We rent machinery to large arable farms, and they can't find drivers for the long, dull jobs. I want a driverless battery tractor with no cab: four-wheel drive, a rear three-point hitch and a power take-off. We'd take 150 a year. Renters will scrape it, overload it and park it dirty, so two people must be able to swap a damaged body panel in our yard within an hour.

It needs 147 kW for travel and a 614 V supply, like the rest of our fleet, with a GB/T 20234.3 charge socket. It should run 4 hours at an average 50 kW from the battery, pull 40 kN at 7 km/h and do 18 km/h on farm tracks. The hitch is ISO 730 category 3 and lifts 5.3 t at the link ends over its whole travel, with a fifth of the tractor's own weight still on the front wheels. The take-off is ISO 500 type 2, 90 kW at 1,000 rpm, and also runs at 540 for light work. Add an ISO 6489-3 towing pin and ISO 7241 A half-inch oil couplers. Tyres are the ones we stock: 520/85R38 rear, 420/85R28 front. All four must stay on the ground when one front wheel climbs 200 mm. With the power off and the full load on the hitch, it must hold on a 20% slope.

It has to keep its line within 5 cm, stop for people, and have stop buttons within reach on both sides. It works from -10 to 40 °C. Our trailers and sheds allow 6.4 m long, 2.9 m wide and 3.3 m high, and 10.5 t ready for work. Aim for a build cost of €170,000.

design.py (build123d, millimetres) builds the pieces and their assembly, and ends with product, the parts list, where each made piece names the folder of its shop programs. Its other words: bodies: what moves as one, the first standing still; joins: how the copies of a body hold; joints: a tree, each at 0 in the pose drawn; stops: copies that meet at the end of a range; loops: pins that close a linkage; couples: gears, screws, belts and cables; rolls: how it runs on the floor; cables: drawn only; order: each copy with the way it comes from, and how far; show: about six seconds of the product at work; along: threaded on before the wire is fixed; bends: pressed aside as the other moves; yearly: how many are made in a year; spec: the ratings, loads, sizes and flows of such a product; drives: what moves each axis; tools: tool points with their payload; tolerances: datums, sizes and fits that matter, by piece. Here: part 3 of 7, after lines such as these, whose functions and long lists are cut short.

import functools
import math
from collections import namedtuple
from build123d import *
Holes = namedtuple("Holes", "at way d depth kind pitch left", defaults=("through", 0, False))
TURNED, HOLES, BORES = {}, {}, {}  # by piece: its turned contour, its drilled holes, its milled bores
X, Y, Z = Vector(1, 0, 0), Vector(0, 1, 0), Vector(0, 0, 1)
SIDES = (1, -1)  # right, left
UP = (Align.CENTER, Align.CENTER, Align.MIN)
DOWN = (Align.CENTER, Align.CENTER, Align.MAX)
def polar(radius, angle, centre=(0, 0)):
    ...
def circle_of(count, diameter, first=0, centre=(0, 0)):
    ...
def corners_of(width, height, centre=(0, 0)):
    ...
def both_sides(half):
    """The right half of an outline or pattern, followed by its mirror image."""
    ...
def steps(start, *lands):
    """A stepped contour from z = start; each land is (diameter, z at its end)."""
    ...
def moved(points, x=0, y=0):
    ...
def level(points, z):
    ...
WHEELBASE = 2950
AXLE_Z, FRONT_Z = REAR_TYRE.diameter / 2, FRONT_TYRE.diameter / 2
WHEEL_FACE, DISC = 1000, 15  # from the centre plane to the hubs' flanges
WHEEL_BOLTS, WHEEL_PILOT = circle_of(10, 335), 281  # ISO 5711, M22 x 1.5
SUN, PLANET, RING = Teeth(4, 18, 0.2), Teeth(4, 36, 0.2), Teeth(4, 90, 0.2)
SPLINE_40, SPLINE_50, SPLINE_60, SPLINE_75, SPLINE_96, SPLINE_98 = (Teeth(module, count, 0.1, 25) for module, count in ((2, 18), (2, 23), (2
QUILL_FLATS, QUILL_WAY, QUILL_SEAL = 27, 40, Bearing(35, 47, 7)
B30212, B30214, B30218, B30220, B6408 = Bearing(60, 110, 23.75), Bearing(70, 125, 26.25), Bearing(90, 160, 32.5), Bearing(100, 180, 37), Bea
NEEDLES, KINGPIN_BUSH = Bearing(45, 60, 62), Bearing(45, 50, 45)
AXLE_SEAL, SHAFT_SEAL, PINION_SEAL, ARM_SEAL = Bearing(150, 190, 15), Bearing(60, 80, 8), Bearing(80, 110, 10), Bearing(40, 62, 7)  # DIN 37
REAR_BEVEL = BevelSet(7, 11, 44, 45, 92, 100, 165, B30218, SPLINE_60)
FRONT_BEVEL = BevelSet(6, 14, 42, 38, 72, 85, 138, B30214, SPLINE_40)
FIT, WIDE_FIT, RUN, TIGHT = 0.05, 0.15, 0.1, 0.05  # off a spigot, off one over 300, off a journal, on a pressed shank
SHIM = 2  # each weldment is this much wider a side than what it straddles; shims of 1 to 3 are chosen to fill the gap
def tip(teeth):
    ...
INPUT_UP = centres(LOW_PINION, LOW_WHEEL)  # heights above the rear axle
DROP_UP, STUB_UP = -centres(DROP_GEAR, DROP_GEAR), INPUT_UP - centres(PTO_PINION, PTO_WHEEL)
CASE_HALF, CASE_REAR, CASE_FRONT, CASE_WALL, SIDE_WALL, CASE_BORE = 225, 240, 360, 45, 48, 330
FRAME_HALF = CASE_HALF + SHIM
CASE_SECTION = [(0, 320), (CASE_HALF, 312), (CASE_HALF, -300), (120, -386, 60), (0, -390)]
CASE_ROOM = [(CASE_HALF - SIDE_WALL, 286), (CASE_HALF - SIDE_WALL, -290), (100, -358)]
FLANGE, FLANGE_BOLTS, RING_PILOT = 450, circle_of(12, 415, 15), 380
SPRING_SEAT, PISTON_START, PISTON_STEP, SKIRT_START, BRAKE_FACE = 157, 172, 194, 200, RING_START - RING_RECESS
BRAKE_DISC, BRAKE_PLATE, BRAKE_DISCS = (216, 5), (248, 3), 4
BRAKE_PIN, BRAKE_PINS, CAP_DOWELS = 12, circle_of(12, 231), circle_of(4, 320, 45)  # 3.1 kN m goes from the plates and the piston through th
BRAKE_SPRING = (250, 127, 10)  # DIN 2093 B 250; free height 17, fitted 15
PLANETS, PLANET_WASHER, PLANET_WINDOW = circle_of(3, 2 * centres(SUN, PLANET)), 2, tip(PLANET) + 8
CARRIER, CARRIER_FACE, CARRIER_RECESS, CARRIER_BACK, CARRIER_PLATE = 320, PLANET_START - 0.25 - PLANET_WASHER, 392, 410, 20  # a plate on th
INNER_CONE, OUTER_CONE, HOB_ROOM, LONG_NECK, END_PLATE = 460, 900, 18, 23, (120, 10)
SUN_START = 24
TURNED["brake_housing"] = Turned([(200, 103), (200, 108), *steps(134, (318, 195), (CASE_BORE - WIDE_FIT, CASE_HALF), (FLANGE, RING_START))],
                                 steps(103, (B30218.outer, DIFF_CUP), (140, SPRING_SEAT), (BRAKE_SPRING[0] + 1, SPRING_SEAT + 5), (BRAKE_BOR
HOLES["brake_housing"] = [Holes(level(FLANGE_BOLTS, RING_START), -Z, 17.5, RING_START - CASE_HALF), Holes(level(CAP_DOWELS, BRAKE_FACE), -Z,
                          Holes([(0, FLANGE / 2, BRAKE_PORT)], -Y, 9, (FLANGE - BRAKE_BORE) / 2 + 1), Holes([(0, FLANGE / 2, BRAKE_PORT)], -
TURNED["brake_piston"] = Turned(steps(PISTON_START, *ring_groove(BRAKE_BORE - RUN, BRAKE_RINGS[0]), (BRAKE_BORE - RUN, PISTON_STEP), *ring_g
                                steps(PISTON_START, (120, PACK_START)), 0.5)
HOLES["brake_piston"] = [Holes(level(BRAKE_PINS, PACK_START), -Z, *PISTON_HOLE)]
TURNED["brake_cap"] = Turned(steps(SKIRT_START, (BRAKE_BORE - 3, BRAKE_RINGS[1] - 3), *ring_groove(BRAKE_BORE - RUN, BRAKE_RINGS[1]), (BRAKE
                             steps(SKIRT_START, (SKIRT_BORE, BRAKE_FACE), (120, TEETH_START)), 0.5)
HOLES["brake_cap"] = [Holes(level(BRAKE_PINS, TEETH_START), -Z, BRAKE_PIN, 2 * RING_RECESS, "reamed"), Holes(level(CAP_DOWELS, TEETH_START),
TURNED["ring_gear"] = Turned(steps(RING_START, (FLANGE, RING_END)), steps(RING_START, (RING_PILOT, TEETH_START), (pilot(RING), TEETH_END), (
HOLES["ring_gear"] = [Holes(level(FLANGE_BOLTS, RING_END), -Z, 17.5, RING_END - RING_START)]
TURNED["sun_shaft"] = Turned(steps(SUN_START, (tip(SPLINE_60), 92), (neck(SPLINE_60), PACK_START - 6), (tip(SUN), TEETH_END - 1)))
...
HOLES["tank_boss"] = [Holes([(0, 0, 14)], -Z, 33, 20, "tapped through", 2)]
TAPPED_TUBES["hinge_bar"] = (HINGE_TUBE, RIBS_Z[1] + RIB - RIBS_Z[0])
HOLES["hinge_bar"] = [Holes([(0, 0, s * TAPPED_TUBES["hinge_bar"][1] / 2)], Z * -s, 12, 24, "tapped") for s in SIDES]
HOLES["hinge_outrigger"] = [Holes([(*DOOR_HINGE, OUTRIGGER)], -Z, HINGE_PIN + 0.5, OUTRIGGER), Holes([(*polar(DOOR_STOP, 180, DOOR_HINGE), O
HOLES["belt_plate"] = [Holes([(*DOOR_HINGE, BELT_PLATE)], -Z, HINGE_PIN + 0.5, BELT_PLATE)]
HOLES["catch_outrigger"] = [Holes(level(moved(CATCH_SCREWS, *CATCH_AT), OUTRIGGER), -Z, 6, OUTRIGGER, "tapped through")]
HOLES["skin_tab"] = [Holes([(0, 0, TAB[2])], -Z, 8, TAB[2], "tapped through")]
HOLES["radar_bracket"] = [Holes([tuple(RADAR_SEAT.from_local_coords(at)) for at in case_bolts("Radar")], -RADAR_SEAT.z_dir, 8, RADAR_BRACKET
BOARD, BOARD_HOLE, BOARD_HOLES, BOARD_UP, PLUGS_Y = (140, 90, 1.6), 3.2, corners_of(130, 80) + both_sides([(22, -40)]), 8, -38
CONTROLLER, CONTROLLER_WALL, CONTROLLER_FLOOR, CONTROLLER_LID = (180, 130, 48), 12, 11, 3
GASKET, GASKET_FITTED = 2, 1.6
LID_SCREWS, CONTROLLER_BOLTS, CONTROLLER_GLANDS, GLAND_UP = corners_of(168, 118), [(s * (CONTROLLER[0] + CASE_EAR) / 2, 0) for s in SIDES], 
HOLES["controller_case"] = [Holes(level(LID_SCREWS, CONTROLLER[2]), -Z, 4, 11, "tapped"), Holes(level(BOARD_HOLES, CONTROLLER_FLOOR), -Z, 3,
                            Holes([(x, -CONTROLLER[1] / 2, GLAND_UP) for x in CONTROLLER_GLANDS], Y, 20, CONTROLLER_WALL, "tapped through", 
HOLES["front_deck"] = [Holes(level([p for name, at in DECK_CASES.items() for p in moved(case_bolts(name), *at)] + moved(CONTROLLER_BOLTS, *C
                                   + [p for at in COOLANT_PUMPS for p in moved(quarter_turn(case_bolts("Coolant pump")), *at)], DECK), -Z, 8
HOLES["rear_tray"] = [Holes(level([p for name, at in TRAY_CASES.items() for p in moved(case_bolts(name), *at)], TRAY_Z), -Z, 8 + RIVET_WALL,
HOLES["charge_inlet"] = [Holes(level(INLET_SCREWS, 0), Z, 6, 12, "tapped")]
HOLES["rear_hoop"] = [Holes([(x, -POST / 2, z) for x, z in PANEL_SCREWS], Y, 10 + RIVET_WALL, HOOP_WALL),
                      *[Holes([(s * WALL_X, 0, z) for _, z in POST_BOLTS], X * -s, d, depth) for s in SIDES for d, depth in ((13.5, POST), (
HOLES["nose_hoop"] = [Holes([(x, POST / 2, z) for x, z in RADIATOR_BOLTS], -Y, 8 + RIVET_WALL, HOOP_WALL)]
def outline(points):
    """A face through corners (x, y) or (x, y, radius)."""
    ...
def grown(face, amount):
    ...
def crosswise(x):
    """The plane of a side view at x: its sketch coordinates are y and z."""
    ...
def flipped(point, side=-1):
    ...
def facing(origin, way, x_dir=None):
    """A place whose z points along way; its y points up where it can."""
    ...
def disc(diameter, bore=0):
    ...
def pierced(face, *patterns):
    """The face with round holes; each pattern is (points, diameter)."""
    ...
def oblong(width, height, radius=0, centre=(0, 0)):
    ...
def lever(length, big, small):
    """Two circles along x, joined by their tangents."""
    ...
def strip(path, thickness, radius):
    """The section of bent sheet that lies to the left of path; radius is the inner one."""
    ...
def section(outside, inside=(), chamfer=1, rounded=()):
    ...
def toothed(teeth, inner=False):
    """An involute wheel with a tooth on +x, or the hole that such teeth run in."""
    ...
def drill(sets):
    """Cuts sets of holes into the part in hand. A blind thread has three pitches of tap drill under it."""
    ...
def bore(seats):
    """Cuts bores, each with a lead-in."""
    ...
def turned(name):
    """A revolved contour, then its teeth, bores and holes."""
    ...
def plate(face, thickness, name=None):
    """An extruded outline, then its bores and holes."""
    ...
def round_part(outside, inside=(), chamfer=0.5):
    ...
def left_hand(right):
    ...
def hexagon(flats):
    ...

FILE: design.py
def make_centre_housing():
    with BuildPart() as housing:
        extrude(Plane.XZ.offset(CASE_REAR) * outline(both_sides(CASE_SECTION)), CASE_REAR + CASE_FRONT, dir=Y)
        extrude(Pos(0, LUGS_Y, LUGS_Z[1]) * disc(LUG), LUGS_Z[0] - LUGS_Z[1])
        add(housing_room(), mode=Mode.SUBTRACT)
        bore(BORES["centre_housing"])
        drill(HOLES["centre_housing"])
    return housing.part


def housing_room():
    with BuildPart() as room:
        extrude(Plane.XZ.offset(CASE_REAR - CASE_WALL) * outline(both_sides(CASE_ROOM)), CASE_REAR + CASE_FRONT - 2 * CASE_WALL, dir=Y)
        fillet(room.edges(), 20)
    return room.part


def tub_plan(name):
    """The room of a gear housing at its open end, and the housing's depth."""
    if name == "gearbox_housing":
        return oblong(*GEARBOX_ROOM, (0, GEARBOX_UP)), GEARBOX_DEEP
    return Pos(0, STUB_UP) * Rot(0, 0, 90) * lever(INPUT_UP - STUB_UP, *PTO_ROOM), PTO_DEEP


def tub_casting(name, stock=0):
    """A drafted tub with a flange round its open end, which lies on z = 0; stock goes on the flange and on the floor."""
    room, deep = tub_plan(name)
    ring = lambda out, z: Pos(0, 0, z) * grown(room, out - z * math.tan(math.radians(TUB_DRAFT)))
    with BuildPart() as tub:
        loft([ring(TUB_FLANGE, -stock), ring(TUB_FLANGE, TUB_LIP)], ruled=True)
        loft([ring(TUB_WALL, TUB_LIP), ring(TUB_WALL, deep + stock)], ruled=True)
        loft([ring(0, -stock), ring(0, deep - TUB_FLOOR)], ruled=True, mode=Mode.SUBTRACT)
        flat_at = lambda z: tub.faces().filter_by(Axis.Z).sort_by(lambda f: abs(f.center().Z - z))[0]
        fillet(flat_at(TUB_LIP).inner_wires()[0].edges() + flat_at(deep - TUB_FLOOR).edges(), 5)
    return tub.part


def tub(name):
    with BuildPart() as housing:
        add(tub_casting(name))
        bore(BORES[name])
        drill(HOLES[name])
    return housing.part


def make_gearbox_housing():
    return tub("gearbox_housing")


def make_pto_housing():
    return tub("pto_housing")


def barrel_pads(reach):
    """The two drafted pads that carry the pivots."""
    return Rot(0, 90, 0) * round_part([(210 + 2 * (BARREL_PAD - abs(z)) * math.tan(math.radians(2)), z) for z in (-reach, 0, reach)], (), 0)

def make_front_housing():
    with BuildPart() as housing:
        revolve(Rot(0, 0, 90) * section(*TURNED["front_housing"]), Axis.Z)
        add(Rot(45, 0, 0) * barrel_pads(BARREL_PAD))
        revolve(Rot(0, 0, 90) * section(TURNED["front_housing"].inside, (), 0), Axis.Z, mode=Mode.SUBTRACT)
        bore(BORES["front_housing"])
        drill(HOLES["front_housing"])
    return housing.part


def jaw_outline(half):
    return outline([(p[1], p[0], *p[2:]) for p in both_sides(half)])


def jaws(half_outline, wide, name):
    """A C-shaped piece, its kingpin along z."""
    with BuildPart() as piece:
        extrude(Plane.XZ * jaw_outline(half_outline), wide / 2, both=True)
        bore(BORES[name])
        drill(HOLES[name])
    return piece.part


def make_yoke():
    return jaws(YOKE_OUTLINE, YOKE_WIDE, "yoke")


def make_knuckle():
    return jaws(KNUCKLE_OUTLINE, KNUCKLE_WIDE, "knuckle")


def make_pivot_trunnion():
    return turned("pivot_trunnion")


def make_steering_arm():
    return plate(outline(STEER_ARM_OUTLINE), STEER_ARM, "steering_arm")


def lug(gap, thick, tip_reach, name):
    """An arm on a post, which carries the far end of a rod end's bolt."""
    (near, far), low = CLEVIS_POST, -gap - thick
    return plate(outline([(near, 0), (near, -gap, 6), (-tip_reach, -gap, 2), (-tip_reach, low, 2), (far, low, 15), (far, 0)]), CLEVIS_WIDE, name)


def make_clevis_lug():
    return lug(ROD_END_BALL, CLEVIS, 30, "clevis_lug")


def make_thrust_washer():
    return plate(disc(84, KINGPIN_BUSH.bore + 0.5), THRUST_WASHER)


def make_pivot_block():
    with BuildPart() as block:
        extrude(Plane.YZ * outline(PIVOT_OUTLINE), PIVOT_WIDE / 2, both=True)
        bore(BORES["pivot_block"])
        drill(HOLES["pivot_block"])
    return block.part


def make_brake_spring():
    outer, inner, thick = BRAKE_SPRING
    high = PISTON_START - SPRING_SEAT
    with BuildPart() as spring:
        revolve(Plane.XZ * outline([(outer / 2 - 2, 0), (outer / 2, 0), (outer / 2, thick), (inner / 2 + 2, high), (inner / 2, high), (inner / 2, high - thick)]), Axis.Z)
    return spring.part


def make_brake_disc():
    return plate(disc(BRAKE_DISC[0]) - toothed(SUN, True), BRAKE_DISC[1])


def make_brake_plate():
    with BuildSketch() as sketch:
        add(disc(BRAKE_PLATE[0], 120))
        with PolarLocations(BRAKE_PINS[0][0] + 10, len(BRAKE_PINS)):
            SlotCenterToCenter(20, BRAKE_PIN + 0.4, mode=Mode.SUBTRACT)
    return plate(sketch.sketch.face(), BRAKE_PLATE[1])


def make_carrier_plate():
    return plate(disc(CARRIER, tip(SUN) + 10), CARRIER_PLATE, "carrier_plate")


def make_planet_washer():
    return plate(disc(84, NEEDLES.bore + 0.5), PLANET_WASHER)


def make_end_plate():
    return plate(disc(END_PLATE[0], 21), END_PLATE[1])


def make_end_washer():
    return plate(disc(END_WASHER[0], 17), END_WASHER[1])


def make_shift_fork():
    reach, toward = math.hypot(*SHIFTER_AT), math.degrees(math.atan2(SHIFTER_AT[1], SHIFTER_AT[0]))
    blade = outline([(30, -100, 6), (90, -80, 30), (reach + 22, -20, 16), (reach + 22, 20, 16), (90, 80, 30), (30, 100, 6)])
    return plate(pierced(Rot(0, 0, toward) * blade, ([(0, 0)], FORK_GROOVE + 1)), FORK, "shift_fork")


def on_quill(name):
    with BuildPart() as piece:
        add(turned(name))
        extrude(hexagon(QUILL_FLATS + RUN), CASE_FRONT, mode=Mode.SUBTRACT)
    return piece.part


def make_pto_pinion():
    return on_quill("pto_pinion")


def make_quill_sleeve():
    return on_quill("quill_sleeve")


def make_quill_shaft():
    return plate(hexagon(QUILL_FLATS), QUILL_ENDS[1] - QUILL_ENDS[0])


PROP_START = GEARBOX_FACE + CLUTCH_END + 0.5
PROP_END = WHEELBASE - BARREL_PAD - NOSE_END - 0.5


def make_clutch_case():
    """Its bell is centred on the pivot cartridge's journal, and shares that cartridge's bolts."""
    with BuildPart() as case:
        revolve(section(steps(CARTRIDGE_FLANGE, (205, CLUTCH_BELL), (156, CLUTCH_END)), steps(CARTRIDGE_FLANGE, (157, JOURNAL_START + 1), (CARTRIDGE, CLUTCH_END - 30), (70, CLUTCH_END))), Axis.Z)
        drill([Holes(level(CARTRIDGE_BOLTS, CLUTCH_BELL), -Z, 13.5, CLUTCH_BELL - CARTRIDGE_FLANGE)])
    return case.part


def make_clutch_rotor():  # drawn engaged, its drum, plates and hub as one
    with BuildPart() as piece:
        extrude(Pos(0, 0, CLUTCH_END) * toothed(SPLINE_50), SLEEVE)
        extrude(Pos(0, 0, CLUTCH_END) * disc(70, tip(SPLINE_50)), SLEEVE, mode=Mode.SUBTRACT)
        revolve(section(steps(NOSE_END + 0.2, (76, NOSE_END + 6), (CARTRIDGE - 4, CLUTCH_END - 30.2), (70 - RUN, CLUTCH_END))), Axis.Z)
        extrude(toothed(SPLINE_50, True), NOSE_END + SLEEVE + 2, mode=Mode.SUBTRACT)
    return piece.part


def make_cardan_shaft():  # its two joints and its sliding spline are drawn rigid
    length, joints = PROP_END - PROP_START, (SLEEVE + 50, PROP_END - PROP_START - SLEEVE - 50)
    with BuildPart() as piece:
        revolve(section(steps(0, (72, joints[0] - 40), (96, joints[0] + 40), (70, 220), (88, 400), (70, joints[1] - 40), (96, joints[1] + 40), (72, length)), (), 3), Axis.Z)
        for z in joints:
            for turn in ((0, 90, 0), (90, 0, 0)):
                with Locations((0, 0, z)):
                    Cylinder(17, 104, rotation=turn)
        for z in (0, length - SLEEVE - 2):
            extrude(Pos(0, 0, z) * toothed(SPLINE_50, True), SLEEVE + 2, mode=Mode.SUBTRACT)
    return piece.part


def bevel_wheel(size, count, mate, back):
    """A bevel gear with its apex on the origin and its back at z = back. The bought set's spiral teeth are drawn straight."""
    m, heel = size.module, Vector(size.module * count / 2, 0, size.module * mate / 2)
    up, toe = Y.cross(heel.normalized()), 1 - size.face / heel.length
    flank = [heel + up * (h * m) + Y * (w * m) for w, h in both_sides([(0.18, 0.7), (0.55, 0), (0.7, -1.6)])]
    tooth = Solid.make_loft([Wire.make_polygon([p * k for p in flank]) for k in (toe + 0.01, 0.99)], ruled=True)
    root, under_toe = heel - up * (1.2 * m), (heel - up * (3 * m)) * toe
    hollow = under_toe.X if count > mate else 0
    with BuildPart() as wheel:
        revolve(Plane.XZ * outline([(hollow, under_toe.Z), (root.X * toe, root.Z * toe), (root.X, root.Z), (root.X, back), (hollow, back)]), Axis.Z)
        add([Rot(0, 0, 360 * k / count) * tooth for k in range(count)])
    return wheel.part


def differential(size):
    """The case with its crown wheel, cross pin and two bevel pinions."""
    back, room = size.shoulder - 26, size.case - 18
    with BuildPart() as case:
        revolve(section(steps(-size.shoulder - size.bearing.width, (size.bearing.bore, -size.shoulder), (size.bearing.bore + 24, 14 - size.shoulder), (2 * size.case, back), (size.module * size.crown - 30, size.shoulder - 14),
                              (size.bearing.bore + 24, size.shoulder), (size.bearing.bore, size.shoulder + size.bearing.width)),
                        steps(-size.shoulder - size.bearing.width, (tip(size.spline) + 16, -room + 10), (2 * room, room - 10), (tip(size.spline) + 16, size.shoulder + size.bearing.width))), Axis.Z)
        extrude(Plane.XZ * oblong(room, room, 15), size.case + 1, both=True, mode=Mode.SUBTRACT)
        add(bevel_wheel(size, size.crown, size.pinion, back))
        Box(30, 30, 2 * SUN_START - 1)
        Cylinder(10, 2 * room + 10, rotation=(0, 90, 0))
        for s in SIDES:
            revolve(Rot(0, 90 * s, 0) * section([(2 * SUN_START - 1, 0.62 * room), (2 * SUN_START + 15, 0.82 * room)], (), 0), Axis.X)
    return case.part


def side_gear(size):
    room = size.case - 18
    with BuildPart() as gear:
        revolve(section([(1.24 * room, SUN_START), (1.64 * room, SUN_START + 8), (1.4 * room, room - 10.2), *steps(room - 10.2, (tip(size.spline) + 16 - RUN, size.shoulder - 8))], (), 0), Axis.Z)
        extrude(toothed(size.spline, True), size.shoulder, mode=Mode.SUBTRACT)
    return gear.part


def make_pinion_shaft():
    with BuildPart() as shaft:
        add(bevel_wheel(REAR_BEVEL, REAR_BEVEL.pinion, REAR_BEVEL.crown, REAR_BEVEL.head - 5))
        revolve(section(steps(REAR_BEVEL.head - 5, (76, REAR_BEVEL.head), (B30212.bore, LOW_AT - 0.5), (B6408.bore, DROP_END + B6408.width))), Axis.Z)
        extrude(Pos(0, 0, LOW_AT - 0.5) * toothed(SPLINE_50), DROP_END - LOW_AT + 0.5)
        extrude(Pos(0, 0, LOW_AT - 0.5) * disc(70, tip(SPLINE_50)), DROP_END - LOW_AT + 1, mode=Mode.SUBTRACT)
        extrude(Pos(0, 0, DROP_AT) * disc(70, 47), -2.15, mode=Mode.SUBTRACT)
    return shaft.part


def make_front_pinion():
    end = BARREL_PAD + NOSE_END
    with BuildPart() as shaft:
        add(bevel_wheel(FRONT_BEVEL, FRONT_BEVEL.pinion, FRONT_BEVEL.crown, FRONT_BEVEL.head - 5))
        revolve(section(steps(FRONT_BEVEL.head - 5, (76, FRONT_BEVEL.head), (B30212.bore, end))), Axis.Z)
        extrude(Pos(0, 0, end) * toothed(SPLINE_50), SLEEVE)
        extrude(Pos(0, 0, end) * disc(70, tip(SPLINE_50)), SLEEVE, mode=Mode.SUBTRACT)
    return shaft.part


def shaft_nut(high):
    with BuildPart() as ring:
        revolve(section(steps(0, (PINION_SEAL.bore, high)), steps(0, (B30212.bore, high))), Axis.Z)
        with PolarLocations(PINION_SEAL.bore / 2, 4):
            Box(6, 7, 7, align=UP, mode=Mode.SUBTRACT)
    return ring.part


HUB_FACE = WHEEL_FACE - KINGPIN_X  # the wheel end is drawn outward from the kingpin


def make_hub_spindle():
    with BuildPart() as spindle:
        revolve(section(steps(KNUCKLE_WEB[1] - 15, (HUB_PILOT - FIT, KNUCKLE_WEB[1]), (244, KNUCKLE_WEB[1] + 42), (130, HUB_FACE + 22), (240, HUB_FACE + 96)), steps(KNUCKLE_WEB[1] - 15, (45, HUB_FACE + 36), (216, HUB_FACE + 96))), Axis.Z)
        drill(HOLES["hub_spindle"])
    return spindle.part


def make_hub_drum():
    with BuildPart() as drum:
        revolve(section([*steps(KNUCKLE_WEB[1] + 42.2, (230, HUB_FACE - 28), (390, HUB_FACE), (WHEEL_PILOT - 0.2, HUB_FACE + 100)), (250, HUB_FACE + 118)],
                        steps(KNUCKLE_WEB[1] + 42.2, (130 + RUN, HUB_FACE + 21.8), (246, HUB_FACE + 100))), Axis.Z)
        with Locations(*level(circle_of(3, 129), HUB_FACE + 100)):
            Cylinder(42.5, 60, align=DOWN)  # planets
        drill(HOLES["hub_drum"])
    return drum.part


def make_hub_sun():
    with BuildPart() as shaft:
        revolve(section([*steps(-10, (110, 45)), *steps(80, (60, KNUCKLE_WEB[1] - 15.2), (45 - RUN, HUB_FACE + 36), (43, HUB_FACE + 99.5))]), Axis.Z)
        Sphere(40, mode=Mode.SUBTRACT)
    return shaft.part


def make_half_shaft():  # its joint is drawn as a ball in a bell
    with BuildPart() as shaft:
        extrude(Pos(0, 0, SUN_START) * toothed(SPLINE_40), 66)
        extrude(disc(60, tip(SPLINE_40)), 100, mode=Mode.SUBTRACT)
        revolve(section([*steps(SUN_START + 66, (ARM_SEAL.bore, KINGPIN_X - 100)), *steps(KINGPIN_X - 80, (32, KINGPIN_X - 20))]), Axis.Z)
        with Locations((0, 0, KINGPIN_X)):
            Sphere(40 - 2 * RUN)
    return shaft.part


def motor_case(size, flange, bolts, pilot_size, name):
    """A liquid-cooled motor from its mounting face at z = 0, with a terminal box underneath."""
    diameter, length = size
    drop = TERMINALS_Z - AXLE_Z - INPUT_UP
    with BuildPart() as case:
        revolve(section(steps(-5, (pilot_size - FIT, 0), (flange, 18), (diameter - 16, 50), (diameter, length - 50), (diameter - 16, length - 32), (diameter, length)),
                        steps(-5, (75, 40), (220, length - 40), (75, length - 6), (MOTOR_PILOT, length))), Axis.Z)
        extrude(Pos(0, 0, length / 2) * oblong(190, 130, 10, (-95, drop + 25)), RAIL_WINDOW[0] / 2 - 15, both=True)
        with Locations(*[facing((-190, drop, length / 2 + k), -X) for k in MOTOR_GLANDS]):
            Cylinder(20, GLAND, align=UP)
        drill([Holes(level(bolts, 0), Z, 13.5, 18), *HOLES[name]])
    return case.part


def make_travel_motor():
    return motor_case(TRAVEL_MOTOR, MOTOR_FLANGE, MOTOR_BOLTS, MOTOR_PILOT, "travel_motor")


def make_pto_motor():
    return motor_case(PTO_MOTOR, TRAVEL_MOTOR[0], TANDEM_BOLTS, MOTOR_PILOT, "pto_motor")


def rotor(length, inside, socket, depth):
    with BuildPart() as piece:
        revolve(section(steps(0, (75 - RUN, 40.2), (218, length - 40.2), (75 - RUN, length - 8)), inside, 0), Axis.Z)
        extrude(socket, depth, mode=Mode.SUBTRACT)
    return piece.part


def make_travel_rotor():
    return rotor(TRAVEL_MOTOR[1], steps(0, (QUILL_BORE, TRAVEL_MOTOR[1] - 8)), toothed(SPLINE_50, True), INPUT_END - MOTOR_FACE + 2)


def make_pto_rotor():
    return rotor(PTO_MOTOR[1], (), hexagon(QUILL_FLATS + RUN), QUILL_ENDS[1] - MOTOR_FACE - TRAVEL_MOTOR[1] + 0.2)


def make_shift_barrel():
    with BuildPart() as barrel:
        extrude(pierced(oblong(44, 84, 14), (SHIFTER_BOLTS, 11)), CAP_FLANGE)
        Cylinder(19, SHIFT + 50, align=UP)
        revolve(section(steps(0, (20 + RUN, 20), (30, SHIFT + 40)), (), 0), Axis.Z, mode=Mode.SUBTRACT)
    return barrel.part


FORK_AT = LOW_AT + GEAR_WIDE + (FORK_GAP - FORK) / 2


def make_shift_rod():
    return round_part(steps(FORK_AT - GEARBOX_FACE + 1, (16, FORK_AT - GEARBOX_FACE + FORK), (20, 20), (30 - RUN, 40)))


def make_steering_barrel():
    """A double-rod cylinder along z, with two feet that straddle the axle's flanges; the axle lies on the origin."""
    axis = (STEER_BALL[1], STEER_UP)
    foot = outline([(axis[0] - 44, axis[1] + 44, 40), (axis[0] + 30, axis[1] + 44, 30), (-80, 112, 12), (-136, 16, 12), (axis[0] - 44, axis[1] - 34, 30)])
    with BuildPart() as barrel:
        for s in SIDES:
            extrude(Pos(0, 0, s * ARM_FLANGE) * pierced(foot, (STEER_FEET, 13.5)), 15 * s)
        with Locations(axis):
            Cylinder(42, STEER_BARREL)
            Cylinder(35, 2 * STEER_STROKE + STEER_PISTON, mode=Mode.SUBTRACT)
            Cylinder(20 + RUN / 2, STEER_BARREL, mode=Mode.SUBTRACT)
    return barrel.part


def make_steering_rod():
    with BuildPart() as rod:
        revolve(section(steps(50 - ROD_FORK, (40, -STEER_PISTON / 2), (70 - RUN, STEER_PISTON / 2), (40, ROD_FORK - 50)), (), 0), Axis.Z)
        for s in SIDES:
            extrude(Plane.XZ * oblong(50, 84, 20, (0, s * (ROD_FORK - 14))), ROD_END_BALL / 2 + 14, both=True)
            extrude(Plane.XZ * oblong(60, 76, 0, (0, s * ROD_FORK)), ROD_END_BALL / 2, both=True, mode=Mode.SUBTRACT)
        drill([Holes([(0, 40, s * ROD_FORK) for s in SIDES], -Y, 24.2, 80)])
    return rod.part


def tapped_bar(name):
    diameter, length = TAPPED_TUBES[name][:2]
    with BuildPart() as bar:
        Cylinder(diameter / 2, length)
        drill(HOLES[name])
    return bar.part


def make_tie_rod():
    return tapped_bar("tie_rod")


def make_brake_housing():
    return turned("brake_housing")


def make_brake_piston():
    return turned("brake_piston")


def make_brake_cap():
    return turned("brake_cap")


def make_ring_gear():
    return turned("ring_gear")


def make_sun_shaft():
    return turned("sun_shaft")


def make_planet():
    return turned("planet")


def make_planet_pin():
    return turned("planet_pin")


def make_carrier():
    return turned("carrier")


def make_trumpet():
    return turned("trumpet")


def make_axle_shaft():
    return turned("axle_shaft")


def make_wheel_hub():
    return turned("wheel_hub")


def make_pinion_cartridge():
    return turned("pinion_cartridge")


def make_input_shaft():
    return turned("input_shaft")


def make_range_wheel():
    return turned("range_wheel")


def make_drop_gear():
    return turned("drop_gear")


def make_drop_shaft():
    return turned("drop_shaft")


def make_pivot_cartridge():
    return turned("pivot_cartridge")


def make_bearing_cap():
    return turned("bearing_cap")


def make_seal_cap():
    return turned("seal_cap")


def make_motor_adapter():
    return turned("motor_adapter")


def make_pto_wheel():
    return turned("pto_wheel")


def make_pto_shaft():
    return turned("pto_shaft")


def make_axle_arm():
    return turned("axle_arm")


def make_kingpin():
    return turned("kingpin")


def make_pivot_bush():
    return turned("pivot_bush")


# ======== Hitch
def forked(face, width):
    """The face with a slot that opens forward round the rear axle."""
    return (face - oblong(1000, width, 0, (500, AXLE_Z)) - Pos(0, AXLE_Z) * disc(width)).faces().sort_by(SortBy.AREA)[-1]


def make_hitch_plate():
    return plate(forked(outline(HITCH_OUTLINE), FLANGE + 6), HITCH_PLATE, "hitch_plate")


def make_hitch_shim():
    bolts, pins = ([(y, 0) for y in row] for row in (HITCH_BOLTS_Y, HITCH_DOWELS_Y))
    return plate(pierced(oblong(bolts[-1][0] - bolts[0][0] + 50, 56, 8, pins[0]), (bolts, 22), (pins, SHEAR_DOWEL + 1)), SHIM)


def make_ram_cheek():
    return plate(outline(RAM_CHEEK_OUTLINE), HITCH_PLATE, "ram_cheek")


def make_ram_rib():
    return plate(outline(RAM_RIB_OUTLINE), HITCH_PLATE)


def make_stay_lug():
    return lug(STAY_BALL, STAY_LUG, 36, "stay_lug")


def make_axle_bracket():
    return plate(forked(outline(BRACKET_OUTLINE), 284), BRACKET, "axle_bracket")


def make_hitch_beam():
    face = oblong(2 * FRAME_HALF, BEAM_Z[1] - BEAM_Z[0], 0, (0, sum(BEAM_Z) / 2))
    return plate(pierced(face, (both_sides([COUPLERS_AT]), 100)), HITCH_PLATE, "hitch_beam")


def make_top_lug():
    reach = BEAM_Y - TOP_PIVOT[0]
    return plate(outline([(reach, -62), (reach, 62), (-42, 38, 36), (-42, -38, 36)]), TOP_LUG, "top_lug")


def make_lift_arm():
    face = pierced(lever(LIFT_ARM, ARM_BOSS, ARM_EYE), ([(0, 0)], ARM_HUB), ([(ARM_HOLLOW_AT, ARM_WAIST + ARM_HOLLOW / 2)], ARM_HOLLOW))
    return plate(face, ARM_PLATE, "lift_arm")


def make_swivel_link():
    return plate(lever(SWIVEL, 50, 32), SWIVEL_THICK, "swivel_link")


def fork(size, name):
    half = [(26, size.long, 4), (size.wide / 2, size.throat + 14, 24), (size.wide / 2, -size.ear, 6), (size.gap / 2, -size.ear, 3), (size.gap / 2, size.throat - 0.5, 6)]
    with BuildPart() as piece:
        extrude(outline(both_sides(half)), FORK_THICK / 2, both=True)
        drill(HOLES[name])
    return piece.part


def make_upper_fork():
    return fork(UPPER_FORK, "upper_fork")


def make_lower_fork():
    return fork(LOWER_FORK, "lower_fork")


def make_lift_rod():
    return turned("lift_rod")


def make_lower_link():
    return plate(outline(LINK_OUTLINE + [(x, -y, r) for x, y, r in reversed(LINK_OUTLINE)]), LINK_THICK, "lower_link")


def make_stay_tube():
    return tapped_bar("stay_tube")


def make_top_tube():
    return tapped_bar("top_tube")


def make_top_handle():
    return plate(disc(TOP_HANDLE[0]), TOP_HANDLE[1])


def make_tow_cheek():
    return plate(pierced(outline(TOW_OUTLINE), (TOW_BOLTS, 26)), TOW_CHEEK)


def tow_face():
    return oblong(50, 190, 8, TOW_BOLTS[1])


def make_tow_pad():
    return plate(tow_face(), HITCH_PLATE, "tow_pad")


def make_tow_shim():
    return plate(pierced(tow_face(), (TOW_BOLTS, 26)), SHIM)


def make_tow_jaw():
    return plate(outline(both_sides([(TOW_HALF, -440), (TOW_HALF, TOW_REAR + 15), (55, TOW_PIN_Y - 48, 55)])), TOW_JAW, "tow_jaw")


def make_pto_shield():  # ISO 500 master shield
    return plate(outline(both_sides([(TOW_HALF, -430), (TOW_HALF, TOW_REAR)])), SHIELD)


def make_r_clip_clip():
    grip = (R_CLIP_PIN + R_CLIP_D) / 2 + 0.05  # the wire's middle, round the pin
    loop, bend = 2.4 * R_CLIP_D, 2 * R_CLIP_D
    # the bends before and behind the pin have their centres at (-x, y) and (x, y); the loop's is at (back, loop)
    y = 3.2 * R_CLIP_D
    x = math.sqrt((grip + bend) ** 2 - y ** 2)
    back = -x - math.sqrt((bend + loop) ** 2 - (y - loop) ** 2)
    f, g = loop / (loop + bend), grip / (grip + bend)
    tip = R_CLIP_L + back - loop - R_CLIP_D / 2
    with BuildPart() as clip:
        with BuildLine() as wire:
            Line((tip, 0), (back, 0))
            a = TangentArc((back, 0), (back + f * (-x - back), loop + f * (y - loop)), tangent=(-1, 0))
            b = TangentArc(a @ 1, (-g * x, g * y), tangent=a % 1)
            c = TangentArc(b @ 1, (g * x, g * y), tangent=b % 1)
            TangentArc(c @ 1, (x + 0.77 * bend, y - 0.64 * bend), tangent=c % 1)  # the lip
        with BuildSketch(Plane((tip, 0, 0), z_dir=(-1, 0, 0))):
            Circle(R_CLIP_D / 2)
        sweep(path=wire.line)
        chamfer(clip.faces().filter_by(Plane.YZ).sort_by(Axis.X)[-1].edges(), 0.2 * R_CLIP_D)
    return clip.part


def make_ram_barrel():
    """A lift cylinder along z, from its foot's pin."""
    with BuildPart() as barrel:
        revolve(section(steps(RAM_BARREL[0], (RAM_TUBE, RAM_BARREL[1])), (), 4), Axis.Z)
        extrude(Plane.YZ * Rot(0, 0, 90) * lever(30, 45, 40), RAM_EYE / 2, both=True)
        Cylinder(RAM_PIN / 2, RAM_TUBE, rotation=(0, 90, 0), mode=Mode.SUBTRACT)
        extrude(Plane.XZ * oblong(36, 50, 5, (0, RAM_BARREL[1] - 100)), RAM_TUBE / 2 + 18, dir=Y)  # load-holding valve
        revolve(section(steps(RAM_FLOOR, (RAM_BORE, RAM_FLOOR + RAM_PISTON + RAM_STROKE), (RAM_ROD + RUN, RAM_BARREL[1])), (), 0), Axis.Z, mode=Mode.SUBTRACT)
    return barrel.part


RAM_TRAVEL = [math.dist(polar(RAM_ARM, 180 - angle, ROCKSHAFT), RAM_FOOT) - RAM_LENGTH for angle in ARM_SWING]


def make_ram_rod():
    piston = RAM_FLOOR + (RAM_STROKE - sum(RAM_TRAVEL)) / 2
    with BuildPart() as rod:
        revolve(section(steps(piston, (RAM_BORE - RUN, piston + RAM_PISTON), (RAM_ROD, RAM_LENGTH - 45), (40, RAM_LENGTH - 25))), Axis.Z)
        extrude(Plane.YZ * Pos(0, RAM_LENGTH) * disc(78, ARM_PIN), ARM_GAP / 2 - 0.5, both=True)
    return rod.part


def make_top_link_clip():
    """A rubber jaw on z = 0 that holds a tube lying along y."""
    reach = BEAM_Y - TOP_PIVOT[0]
    with BuildPart() as clip:
        extrude(Plane.XZ * pierced(outline(both_sides([(22, 0), (22, 28, 10), (37, 52, 20), (36, reach + 16)])), ([(0, reach)], TOP_TUBE[0])), 15, both=True)
        drill([Holes([(0, 0, 0)], Z, 8.5, 50), Holes([(0, 0, 8.5)], Z, 18, 45)])
    return clip.part


def make_coupler_bank():
    with BuildPart() as bank:
        extrude(pierced(oblong(116, 190, 14), (COUPLER_BOLTS, 9)), 8)
        extrude(oblong(112, 124, 6), 38)
        with Locations(*level(corners_of(56, 64), 8)):
            add(round_part(steps(0, (32, 30), (40, 58), (34, 70)), (), 2))  # ISO 7241 A, 1/2 inch, capped
    return bank.part


def make_arm_pin():
    return turned("arm_pin")


def make_rod_pin():
    return turned("rod_pin")


def make_ram_pin():
    return turned("ram_pin")


def make_top_pin():
    return turned("top_pin")


def make_tow_pin():
    return turned("tow_pin")


def make_anchor_pin():
    return turned("anchor_pin")


def make_rock_tube():
    return turned("rock_tube")


def make_rock_bush():
    return turned("rock_bush")


def make_rockshaft():
    return turned("rockshaft")


def make_arm_hub():
    return turned("arm_hub")


# ======== Frame and what it carries
@functools.cache
def make_right_rail():
    with BuildPart() as rail:
        extrude(Pos(0, 0, RAIL_BOTTOM) * strip(RAIL_PATH, RAIL, RAIL_RADIUS), RAIL_TOP - RAIL_BOTTOM)
        extrude(crosswise(0) * outline(RAIL_OUTLINE), 2 * CASE_HALF, mode=Mode.INTERSECT)
        extrude([crosswise(0) * oblong(*RAIL_WINDOW, (y, TERMINALS_Z)) for y in TERMINALS_Y], 2 * CASE_HALF, mode=Mode.SUBTRACT)
        drill(HOLES["right_rail"])
    return rail.part


def make_left_rail():
    return left_hand(make_right_rail())


def make_rail_shim():
    return plate(pierced(oblong(114, 490, 8, (298, RAIL_BOLTS[2][1])), (RAIL_BOLTS, 22), (RAIL_DOWELS, SHEAR_DOWEL + 1)), SHIM)


def shelf_path(side):
    return [(side * SHELF_WEB, SHELF_Z + 85), (side * SHELF_WEB, SHELF_Z), (side * SHELF_X[side], SHELF_Z), (side * SHELF_X[side], SHELF_Z + 40)][::-side]


def shelf(side, name):
    with BuildPart() as piece:
        extrude(Plane.XZ.offset(-SHELF_Y[0]) * strip(shelf_path(side), SHELF, SHELF_RADIUS), SHELF_Y[1] - SHELF_Y[0], dir=Y)
        drill([Holes([(side * SHELF_WEB, y, z) for y, z in SHELF_BOLTS], X * -side, 13.5, SHELF), *HOLES[name]])
    return piece.part


def make_right_shelf():
    return shelf(1, "right_shelf")


def make_left_shelf():
    return shelf(-1, "left_shelf")


def box_section(wide, high, wall, half, name=None):
    """A hollow section along x that lies on z = 0."""
    with BuildPart() as tube:
        with BuildSketch(Plane.YZ):
            with Locations((0, high / 2)):
                RectangleRounded(wide, high, 1.5 * wall)
                RectangleRounded(wide - 2 * wall, high - 2 * wall, 0.5 * wall, mode=Mode.SUBTRACT)
        extrude(amount=half, both=True)
        drill(HOLES.get(name, ()))
    return tube.part


def make_pack_bearer():
    return box_section(*BEARER, BEARER_HALF - 100, "pack_bearer")


def make_hoop_bearer():
    return box_section(*BEARER, BEARER_HALF, "hoop_bearer")


def make_nose_bearer():
    return box_section(*BEARER, NOSE_BEARER_HALF, "nose_bearer")


def make_bumper():
    return box_section(*BUMPER[:3], BUMPER[3] / 2)


def make_bulkhead():
    motor = AXLE_Z + INPUT_UP
    top, (x, z), half = RAIL_TOP - 15, RETURN_HOSE, HOSE_NOTCH / 2
    face = outline(both_sides([(FRAME_HALF, 800), (FRAME_HALF, top), (x + half, top), (x + half, z - half, 15), (x - half, z - half, 15), (x - half, top)]))
    return plate(pierced(face, (moved(MOTOR_FOOT_BOLTS, y=motor), MOUNT_HOLE), ([(0, motor)], 200)), RAIL)


def make_mount_bush():
    return round_part(steps(0, MOUNT, (MOUNT_HOLE, MOUNT_LONG / 2)), steps(0, (MOUNT_SLEEVE[0], MOUNT_LONG / 2)))

def make_shear_plate():
    return plate(oblong(*SHEAR_PLATE[:2]) - oblong(*SHEAR_WINDOW), SHEAR_PLATE[2])


def make_saddle():
    return plate(oblong(2 * RAIL_NARROW, 2 * SADDLE_HALF), SADDLE, "saddle")


def make_saddle_web():
    face = outline(both_sides([(RAIL_NARROW, SADDLE_Z), (RAIL_NARROW, SADDLE_WEB_TOP)]))
    return plate(pierced(face, ([(0, SADDLE_Z + SADDLE + SADDLE_DRAIN / 4)], SADDLE_DRAIN)), SADDLE_WEB)


def make_swing_pad():
    return plate(oblong(40, 90, 5), SWING_PAD)


def make_nose_plate():
    return plate(outline(both_sides([(280, 915, 20), (280, 1165, 20), (215, RAIL_TOP + 15, 10)])), NOSE_PLATE, "nose_plate")


def make_bracket_plate():
    return plate(pierced(oblong(*BRACKET_PLATE, 15, (0, NOSE_Z)), (NOSE_BOLTS, 22)), NOSE_PLATE)


def make_bumper_arm():
    back = BUMPER_Y - BUMPER[0] / 2
    face = outline([(BRACKET_Y, 930), (back - 60, BUMPER_Z - 34, 60), (back, BUMPER_Z - 34), (back, BUMPER_Z + 34), (back - 120, SENSOR_SHELF_Z), (BRACKET_Y, SENSOR_SHELF_Z)])
    return plate(pierced(face, (moved([WEIGHT_BOLT], BRACKET_Y, BRACKET_TOP), 26)), RAIL)


def make_front_weight():
    return plate(pierced(outline(WEIGHT_OUTLINE), ([WEIGHT_BOLT], 28)) - oblong(130, 36, 17, (WEIGHT_BOLT[0], 0)), WEIGHT_THICK)


def make_sensor_shelf():
    half = BUMPER_ARM_X + RAIL - 5
    face = outline(both_sides([(half, BRACKET_Y), (half, SENSORS_AT["Lidar"][1] - 70, 40), (100, SENSORS_AT["Radar"][1] + 20, 30)]))
    return plate(pierced(face, (both_sides([SENSOR_WAY]), 30)), SENSOR_SHELF, "sensor_shelf")


def make_safety_edge():
    with BuildPart() as edge:
        extrude(Plane.YZ * pierced(outline([(0, -30), (52, -26, 24), (52, 26, 24), (0, 30)]), ([(28, 0)], 34)), BUMPER[3] / 2, both=True)
    return edge.part


def make_front_deck():
    return plate(outline(both_sides([(RAIL_NARROW + 7, DECK_Y[0]), (RAIL_NARROW + 7, DECK_Y[1])])), DECK, "front_deck")


def make_cooler_post():
    return box_section(*COOLER_POST[:3], COOLER_POST[3] / 2)


def make_cooler_tray():
    return plate(oblong(*COOLER_TRAY, 10), DECK, "cooler_tray")


def make_tank_wall():
    """A side and an end."""
    with BuildPart() as piece:
        extrude(strip(TANK_PATH, TANK_WALL, TANK_RADIUS), TANK[2] - TANK_WALL, dir=-Z)
    return piece.part


def make_tank_floor():
    return plate(oblong(*TANK_PLATE), TANK_WALL)


def make_tank_lid():
    return plate(pierced(oblong(*TANK_PLATE), (TANK_BOSSES, 45)), TANK_WALL)


def make_tank_foot():
    return plate(pierced(oblong(*TANK_FOOT[:2], 6), ([(0, y) for _, y in TANK_BOLTS[:2]], 9)), TANK_FOOT[2])


def make_tank_boss():
    return turned("tank_boss")


def tank_fitting(body, high, pipe):
    with BuildPart() as fitting:
        revolve(section(steps(-pipe, (28, -18), (33, 0), (36, 16), (body, high))), Axis.Z)
        extrude(hexagon(41), 14)
    return fitting.part


def gland_places(name):
    size = CASES[name]
    row = lambda count: [(k + 0.5) * (size.long - 20) / count - (size.long - 20) / 2 for k in range(count)]
    return [facing((x, -size.wide / 2, size.high / 2), -Y) for x in row(size.glands)] + [Pos(x, 0, size.high) for x in row(size.on_lid)]


@functools.cache
def cased(name):
    size = CASES[name]
    with BuildPart() as case:
        extrude(oblong(size.long, size.wide, 10), size.high)
        fillet(case.edges().group_by(Axis.Z)[-1], 5)
        extrude(pierced(oblong(size.long + 2 * CASE_EAR, size.wide, 5), (case_bolts(name), 9)), CASE_FOOT)
        with Locations(*gland_places(name)):
            Cylinder(min(21, 0.4 * (size.long - 20) / size.glands, 0.2 * size.high), GLAND, align=UP)
        if size.finned:
            with Locations((0, 0, size.high)), GridLocations(20, 0, size.long // 20 - 2, 1):
                Box(4, size.wide - 30, 14, align=UP)
        if name in CASE_TOPS:
            revolve(Pos(0, 0, size.high) * section(steps(0, *CASE_TOPS[name]), (), 3), Axis.Z)
    return case.part


def make_battery_pack():
    wide, long, high = PACK
    with BuildPart() as pack:
        extrude(oblong(wide, long, 30), high)
        fillet(pack.edges().group_by(Axis.Z)[-1], 15)
        extrude(pierced(oblong(wide + 130, long, 10), (PACK_BOLTS, 17.5)), PACK_FOOT)
        for k in (1, 2):
            extrude(Pos(0, 0, k * high / 3) * oblong(wide + 16, long + 16, 38), 10)  # joints of its three trays
        with Locations(*[facing((wide / 2, y, PACK_GLAND_UP), X) for y in PACK_GLANDS]):
            Cylinder(20, GLAND, align=UP)
        extrude(crosswise(wide / 2) * oblong(90, 70, 10, (240, PACK_GLAND_UP)), 45)  # service disconnect
    return pack.part


def make_auxiliary_battery():
    with BuildPart() as battery:
        extrude(oblong(*BATTERY[:2], 8), BATTERY[2] - 20)
        extrude(pierced(oblong(BATTERY[0] + 2 * CASE_EAR, 80, 5), (BATTERY_BOLTS, 9)), CASE_FOOT)
        with Locations(*[(0, s * 90, BATTERY[2]) for s in SIDES]):
            Cylinder(9, 20, align=DOWN)
    return battery.part


def make_pump_unit():
    with BuildPart() as unit:
        extrude(pierced(oblong(270, 260, 10), (PUMP_BOLTS, 9)), CASE_FOOT)
        Box(120, 220, 60, align=UP)
        revolve(facing((0, 0, PUMP_UP), -Y) * section(steps(-190, (200, 150), (130, 200), (110, 340)), (), 5), Axis((0, 0, PUMP_UP), Y))
        with Locations((0, 0, PUMP_UP + 80)):
            Box(100, 120, 70, align=UP)
    return unit.part


def cooler(flanges, ports):
    """Core, mounting flanges, fan ring and fan motor; z points forward."""
    wide, high, thick = RADIATOR
    with BuildPart() as radiator:
        extrude(oblong(wide, high, 8), thick)
        with Locations((0, 0, thick)), GridLocations(0, 28, 1, 15):
            Box(wide - 100, 12, 2 * thick, mode=Mode.SUBTRACT)
        extrude(flanges, CASE_FOOT)
        extrude(disc(FAN + 20, FAN + 10), -75)
        with BuildSketch(Plane.XY.offset(-75)):  # finger guard
            with GridLocations(14, 0, FAN // 14 + 1, 1):
                Rectangle(4, FAN + 20)
            Circle(FAN / 2 + 9, mode=Mode.INTERSECT)
        extrude(amount=-3)
        with Locations(*ports):
            Cylinder(12, GLAND, align=DOWN)
        revolve(section(steps(-60, (20, -30), (130, 0))), Axis.Z)
    return radiator.part


def make_radiator():
    wide, high, _ = RADIATOR
    return cooler([pierced(oblong(60, high, 5, (s * (wide / 2 + 25), 0)), (moved(RADIATOR_BOLTS, y=-RADIATOR_Z), 9)) for s in SIDES], RADIATOR_PORTS)


COOLER_FOOT = facing((0, -RADIATOR[1] / 2 - CASE_FOOT, RADIATOR[2] / 2), Y)


def make_oil_cooler():
    return cooler([COOLER_FOOT * pierced(oblong(*COOLER_TRAY, 10), (COOLER_BOLTS, 9))], COOLER_PORTS)


def make_fan():
    with BuildPart() as fan:
        Cylinder(60, 40)
        with Locations(*[Rot(0, 0, 360 * k / 7) * Pos(FAN / 4 + 22, 0, 0) * Rot(25, 0, 0) for k in range(7)]):
            Box(FAN / 2 - 50, 70, 3)
        extrude(Pos(0, 0, 20) * disc(20 + RUN), -30, mode=Mode.SUBTRACT)
    return fan.part


def make_controller_case():
    long, wide, high = CONTROLLER
    with BuildPart() as case:
        Box(long + 2 * CASE_EAR, wide, CASE_FOOT, align=UP)
        Box(long, wide, high, align=UP)
        extrude(Pos(0, 0, CONTROLLER_FLOOR) * oblong(long - 2 * CONTROLLER_WALL, wide - 2 * CONTROLLER_WALL, 10), high, mode=Mode.SUBTRACT)
        drill(HOLES["controller_case"])
    return case.part


def make_controller_lid():
    return plate(pierced(oblong(*CONTROLLER[:2], 2), (LID_SCREWS, 4.5)), CONTROLLER_LID)


def make_lid_gasket():
    return plate(pierced(oblong(*CONTROLLER[:2], 2), (LID_SCREWS, 4.5)) - oblong(CONTROLLER[0] - 2 * CONTROLLER_WALL, CONTROLLER[1] - 2 * CONTROLLER_WALL, 10), GASKET)


def make_controller_board():
    return plate(pierced(oblong(*BOARD[:2]), (BOARD_HOLES, BOARD_HOLE)), BOARD[2])


def make_controller_gland():
    with BuildPart() as gland:
        revolve(section([*steps(-10, (20, 0), (22, 20)), (16, 26)], steps(-10, (12, 26)), 0), Axis.Z)
        extrude(pierced(hexagon(24), ([(0, 0)], 12)), 6)
    return gland.part


# ======== Skin
def shell_row(y):
    """The sizes of the shell at y, on curves through SHELL_ROWS that never overshoot them."""
    rates = [[(v - u) / (b[0] - a[0]) for u, v in zip(a, b)] for a, b in zip(SHELL_ROWS, SHELL_ROWS[1:])]
    slopes = [rates[0], *([2 * p * q / (p + q) if p * q > 0 else 0 for p, q in zip(a, b)] for a, b in zip(rates, rates[1:])), rates[-1]]
    k = max([0] + [i for i, row in enumerate(SHELL_ROWS[:-1]) if row[0] <= y])
    step = SHELL_ROWS[k + 1][0] - SHELL_ROWS[k][0]
    t = (y - SHELL_ROWS[k][0]) / step
    return [(1 + 2 * t) * (1 - t) ** 2 * a + t * (1 - t) ** 2 * step * p + t * t * (3 - 2 * t) * b + t * t * (t - 1) * step * q
            for a, b, p, q in zip(SHELL_ROWS[k], SHELL_ROWS[k + 1], slopes[k], slopes[k + 1])][1:]


def band_point(y, z):
    return Vector(shell_row(y)[0] - SIDE_LEAN * (z - BELT), y, z)


def roof_point(y, t):
    """The right half of the roof, from the side band (t = 0) over the shoulder to the crown (t = 1)."""
    half, band, set_in, set_down, crown = shell_row(y)
    shoulder = Vector(half - set_in, y, crown - set_down)
    poles = [band_point(y, band), band_point(y, band + 0.3 * (crown - band)), shoulder, shoulder - X * set_in, Vector(0.45 * half, y, crown), Vector(0, y, crown)]
    return sum((p * (math.comb(5, k) * t ** k * (1 - t) ** (5 - k)) for k, p in enumerate(poles)), Vector())


def flank_point(y, z):
    return Vector(shell_row(y)[0] - FLANK_TUCK * ((BELT - z) / (BELT - FLANK_BOTTOM)) ** 2, y, z)


def normal_of(surface, y, t):
    return (surface(y + 1, t) - surface(y - 1, t)).cross(surface(y, t + 0.001) - surface(y, t - 0.001)).normalized()


def under(surface, y, t, depth):
    """The point of the section at y that lies depth under the surface."""
    n = normal_of(surface, y, t)
    return surface(y, t) - Vector(n.X, 0, n.Z) * (depth / (1 - n.Y ** 2))


def stations(start, end):
    count = max(round((end - start) / 90), 4)
    return [start + (end - start) * k / count for k in range(count + 1)]


def shell_section(y, depth):
    right = [under(roof_point, y, k / 10, depth) for k in range(11)]
    foot = under(band_point, y, BELT - 60, depth)
    rise = (right[0] - foot).normalized()
    roof = Edge.make_spline(right + [flipped(p) for p in right[-2::-1]], [v * (roof_point(y, 0.001) - roof_point(y, 0)).length * 100 for v in (rise, -flipped(rise))], parameters=list(range(21)), scale=False)
    return Face(Wire([Edge.make_line(foot, right[0]), roof, Edge.make_line(flipped(right[0]), flipped(foot)), Edge.make_line(flipped(foot), foot)]))


def flank_section(y, depth, low):
    right = [under(flank_point, y, low + (BELT + 60 - low) * k / 6, depth) for k in range(7)]
    left = [flipped(p) for p in reversed(right)]
    return Face(Wire([Edge.make_spline(right, parameters=list(range(7))), Edge.make_line(right[-1], left[0]), Edge.make_spline(left, parameters=list(range(7))), Edge.make_line(left[-1], right[0])]))


def creases(part, before):
    """The edges at which a fresh cut meets the lofted faces of the body as it was before."""
    lofted = [f for f in before.faces() if f.geom_type != GeomType.PLANE and f.bounding_box().size.Z > 20]
    return [e for e in part.edges() if e.bounding_box().size.Z > 1 or e.center().Z > BELT + 100
            if min(f.distance_to(e @ 0.5) for f in lofted) < 0.01 and min(old.distance_to(e @ 0.5) for old in before.edges()) > 0.5]


TAIL_PLAN = Plane((0, TAIL_Y, BELT), X, (0, *polar(1, 90 - TAIL_LEAN)))
FACET = Plane(TAIL_PLAN.from_local_coords(FACET_ROOT), TAIL_PLAN.x_dir.rotate(Axis((0, 0, 0), TAIL_PLAN.z_dir), FACET_YAW), (-TAIL_PLAN.y_dir).rotate(Axis((0, 0, 0), TAIL_PLAN.z_dir), FACET_YAW))
TRIM_PLANE = Plane((0, FACET.origin.Y - TRIM_PROUD, BELT), X, (0, *polar(1, 90 + TRIM_RISE)))


@functools.cache
def tail_body(depth):
    facet_end = polar(900, FACET_YAW, FACET_ROOT)
    plan = outline(both_sides([TAIL_CORNER, (*FACET_ROOT, 60), facet_end, (facet_end[0], 1600)]))
    with BuildPart() as body:
        plain = loft([shell_section(y, depth) for y in stations(SHELL_ROWS[0][0], TAIL_END + 90)])
        extrude(TAIL_PLAN * grown(plan, -depth), 900, both=True, mode=Mode.INTERSECT)
        fillet(creases(body.part, plain), TAIL_EDGE - depth)
    return body.part


@functools.cache
def hood_body(depth):
    with BuildPart() as body:
        loft([shell_section(y, depth) for y in stations(TAIL_END - 90, HOOD_END + 90)])
    return body.part


def nose_plan(lean):
    """The plane in which the nose's round front is drawn; its origin is the foremost point of the belt line."""
    return Plane((0, NOSE_Y, BELT), X, (0, *polar(1, 90 + lean)))


def nosed(sections, lean, depth):
    with BuildPart() as body:
        plain = loft(sections)
        with BuildSketch(nose_plan(lean)):
            with Locations((0, -NOSE_RADIUS)):
                Circle(NOSE_RADIUS - depth)
        extrude(amount=1500, both=True, mode=Mode.INTERSECT)
        fillet(creases(body.part, plain), NOSE_EDGE - depth)
    return body.part


@functools.cache
def bonnet_body(depth):
    return nosed([shell_section(y, depth) for y in stations(HOOD_END - 90, SHELL_ROWS[-1][0])], NOSE_LEAN, depth)


@functools.cache
def chin_body(depth):
    return nosed([flank_section(y, depth, CHIN - 80) for y in stations(WING_END - 50, SHELL_ROWS[-1][0])], -CHIN_LEAN, depth)


@functools.cache
def flank_body(depth, start, end):
    with BuildPart() as body:
        loft([flank_section(y, depth, FLANK_BOTTOM - 80) for y in stations(start - 90, end + 90)])
    return body.part


def shell_piece(body, start, end, holes):
    with BuildPart() as shell:
        add(body(0))
        extrude(Plane.XY.offset(BELT) * outline(both_sides([(1500, start), (1500, end)])), 1000, mode=Mode.INTERSECT)
        add(body(SKIN), mode=Mode.SUBTRACT)
        drill(holes)
    return shell.part


def make_tail_shell():
    return shell_piece(tail_body, TAIL_Y - 100, TAIL_END, skin_holes("tail shell"))


def make_hood():
    return shell_piece(hood_body, TAIL_END + SEAM, HOOD_END, skin_holes("hood"))


def make_bonnet():
    return shell_piece(bonnet_body, HOOD_END + SEAM, NOSE_Y + 100, skin_holes("bonnet"))


FLANK_SPANS = {"quarter panel": (QUARTER_START, DOOR_Y[0] - SEAM), "door": (DOOR_Y[0], DOOR_Y[1] - SEAM / 2), "wing": (DOOR_Y[1] + SEAM, WING_END)}


def flank_outline(panel):
    """A side panel as seen from the side, cut out for the two wheel arches."""
    (start, end), bottom = FLANK_SPANS[panel], CHIN if panel == "wing" else FLANK_BOTTOM
    with BuildSketch() as sketch:
        add(outline([(start, bottom), (end, bottom), (end, FLANK_TOP), (start, FLANK_TOP)]))
        for centre, radius in (((0, AXLE_Z), REAR_ARCH), ((WHEELBASE, FRONT_Z), FRONT_ARCH)):
            with Locations(Pos(*centre) * Rot(0, 0, -90)):
                Circle(radius, mode=Mode.SUBTRACT)
    return sketch.sketch.face()


@functools.cache
def flank_panel(panel):
    with BuildPart() as skin:
        add(flank_body(0, *FLANK_SPANS[panel]))
        extrude(crosswise(0) * flank_outline(panel), 1500, dir=X, mode=Mode.INTERSECT)
        add(flank_body(SKIN, *FLANK_SPANS[panel]), mode=Mode.SUBTRACT)
        drill(skin_holes(panel))
    return skin.part


def make_right_quarter_panel():
    return flank_panel("quarter panel")


def make_left_quarter_panel():
    return left_hand(flank_panel("quarter panel"))


def make_right_door():
    return flank_panel("door")


def make_left_door():
    return left_hand(flank_panel("door"))


def make_right_wing():
    return flank_panel("wing")


def make_left_wing():
    return left_hand(flank_panel("wing"))


def grille_slots():
    with BuildSketch() as sketch:
        with Locations(*[(0, z) for z in GRILLE_LEVELS]):
            SlotOverall(*GRILLE_SLOT)
    return sketch.sketch


def make_nose_panel():
    with BuildPart() as panel:
        add(chin_body(0))
        extrude(Plane.XY.offset(CHIN) * outline(both_sides([(1500, WING_END + SEAM), (1500, NOSE_Y + 100)])), FLANK_TOP - CHIN, mode=Mode.INTERSECT)
        add(chin_body(SKIN), mode=Mode.SUBTRACT)
        extrude(Plane.XZ.offset(-WING_END) * grille_slots(), 600, dir=Y, mode=Mode.SUBTRACT)
        drill(skin_holes("nose panel"))
    return panel.part


def corner_plan(proud, z, half, radius):
    """In plan at height z: along the lamp's flat, proud of it, round the corner, and forward at x = half."""
    flat = FACET.offset(proud)
    y_at = lambda x: flat.origin.Y - (flat.z_dir.X * (x - flat.origin.X) + flat.z_dir.Z * (z - flat.origin.Z)) / flat.z_dir.Y
    return [(TRIM_START - 90, y_at(TRIM_START - 90)), (half, y_at(half), radius), (half, 700), (TRIM_START - 90, 700)]


@functools.cache
def trim_body(depth):
    """The flare as a solid, standing on the plane of its lower edge, which rises toward the front."""
    slope, lean = math.tan(math.radians(TRIM_ROOF)), FACET.z_dir.Z
    crease = TRIM_CREASE - depth * (math.hypot(1, slope) - slope) / (1 - slope * lean)
    rings = [(crease - 170, 0), (crease, 0), (crease + 170 * slope, 170)]  # height, and how far the roof has come in
    with BuildPart() as body:
        loft([TRIM_PLANE.location.inverse() * Pos(0, 0, z) * outline(corner_plan(TRIM_PROUD - depth - come, z, TRIM_HALF - depth - come - lean * (z - TRIM_CREASE), TRIM_CORNER - depth - come - lean * (z - TRIM_CREASE)))
              for z, come in rings], ruled=True)
        ring = [e for e in body.edges() if all(abs(TRIM_PLANE.from_local_coords(e @ t).Z - crease) < 0.01 for t in (0, 1))]
        fillet([e for e in ring if e.center().X > TRIM_START and e.center().Y < 1200], 20 - depth)
    return body.part
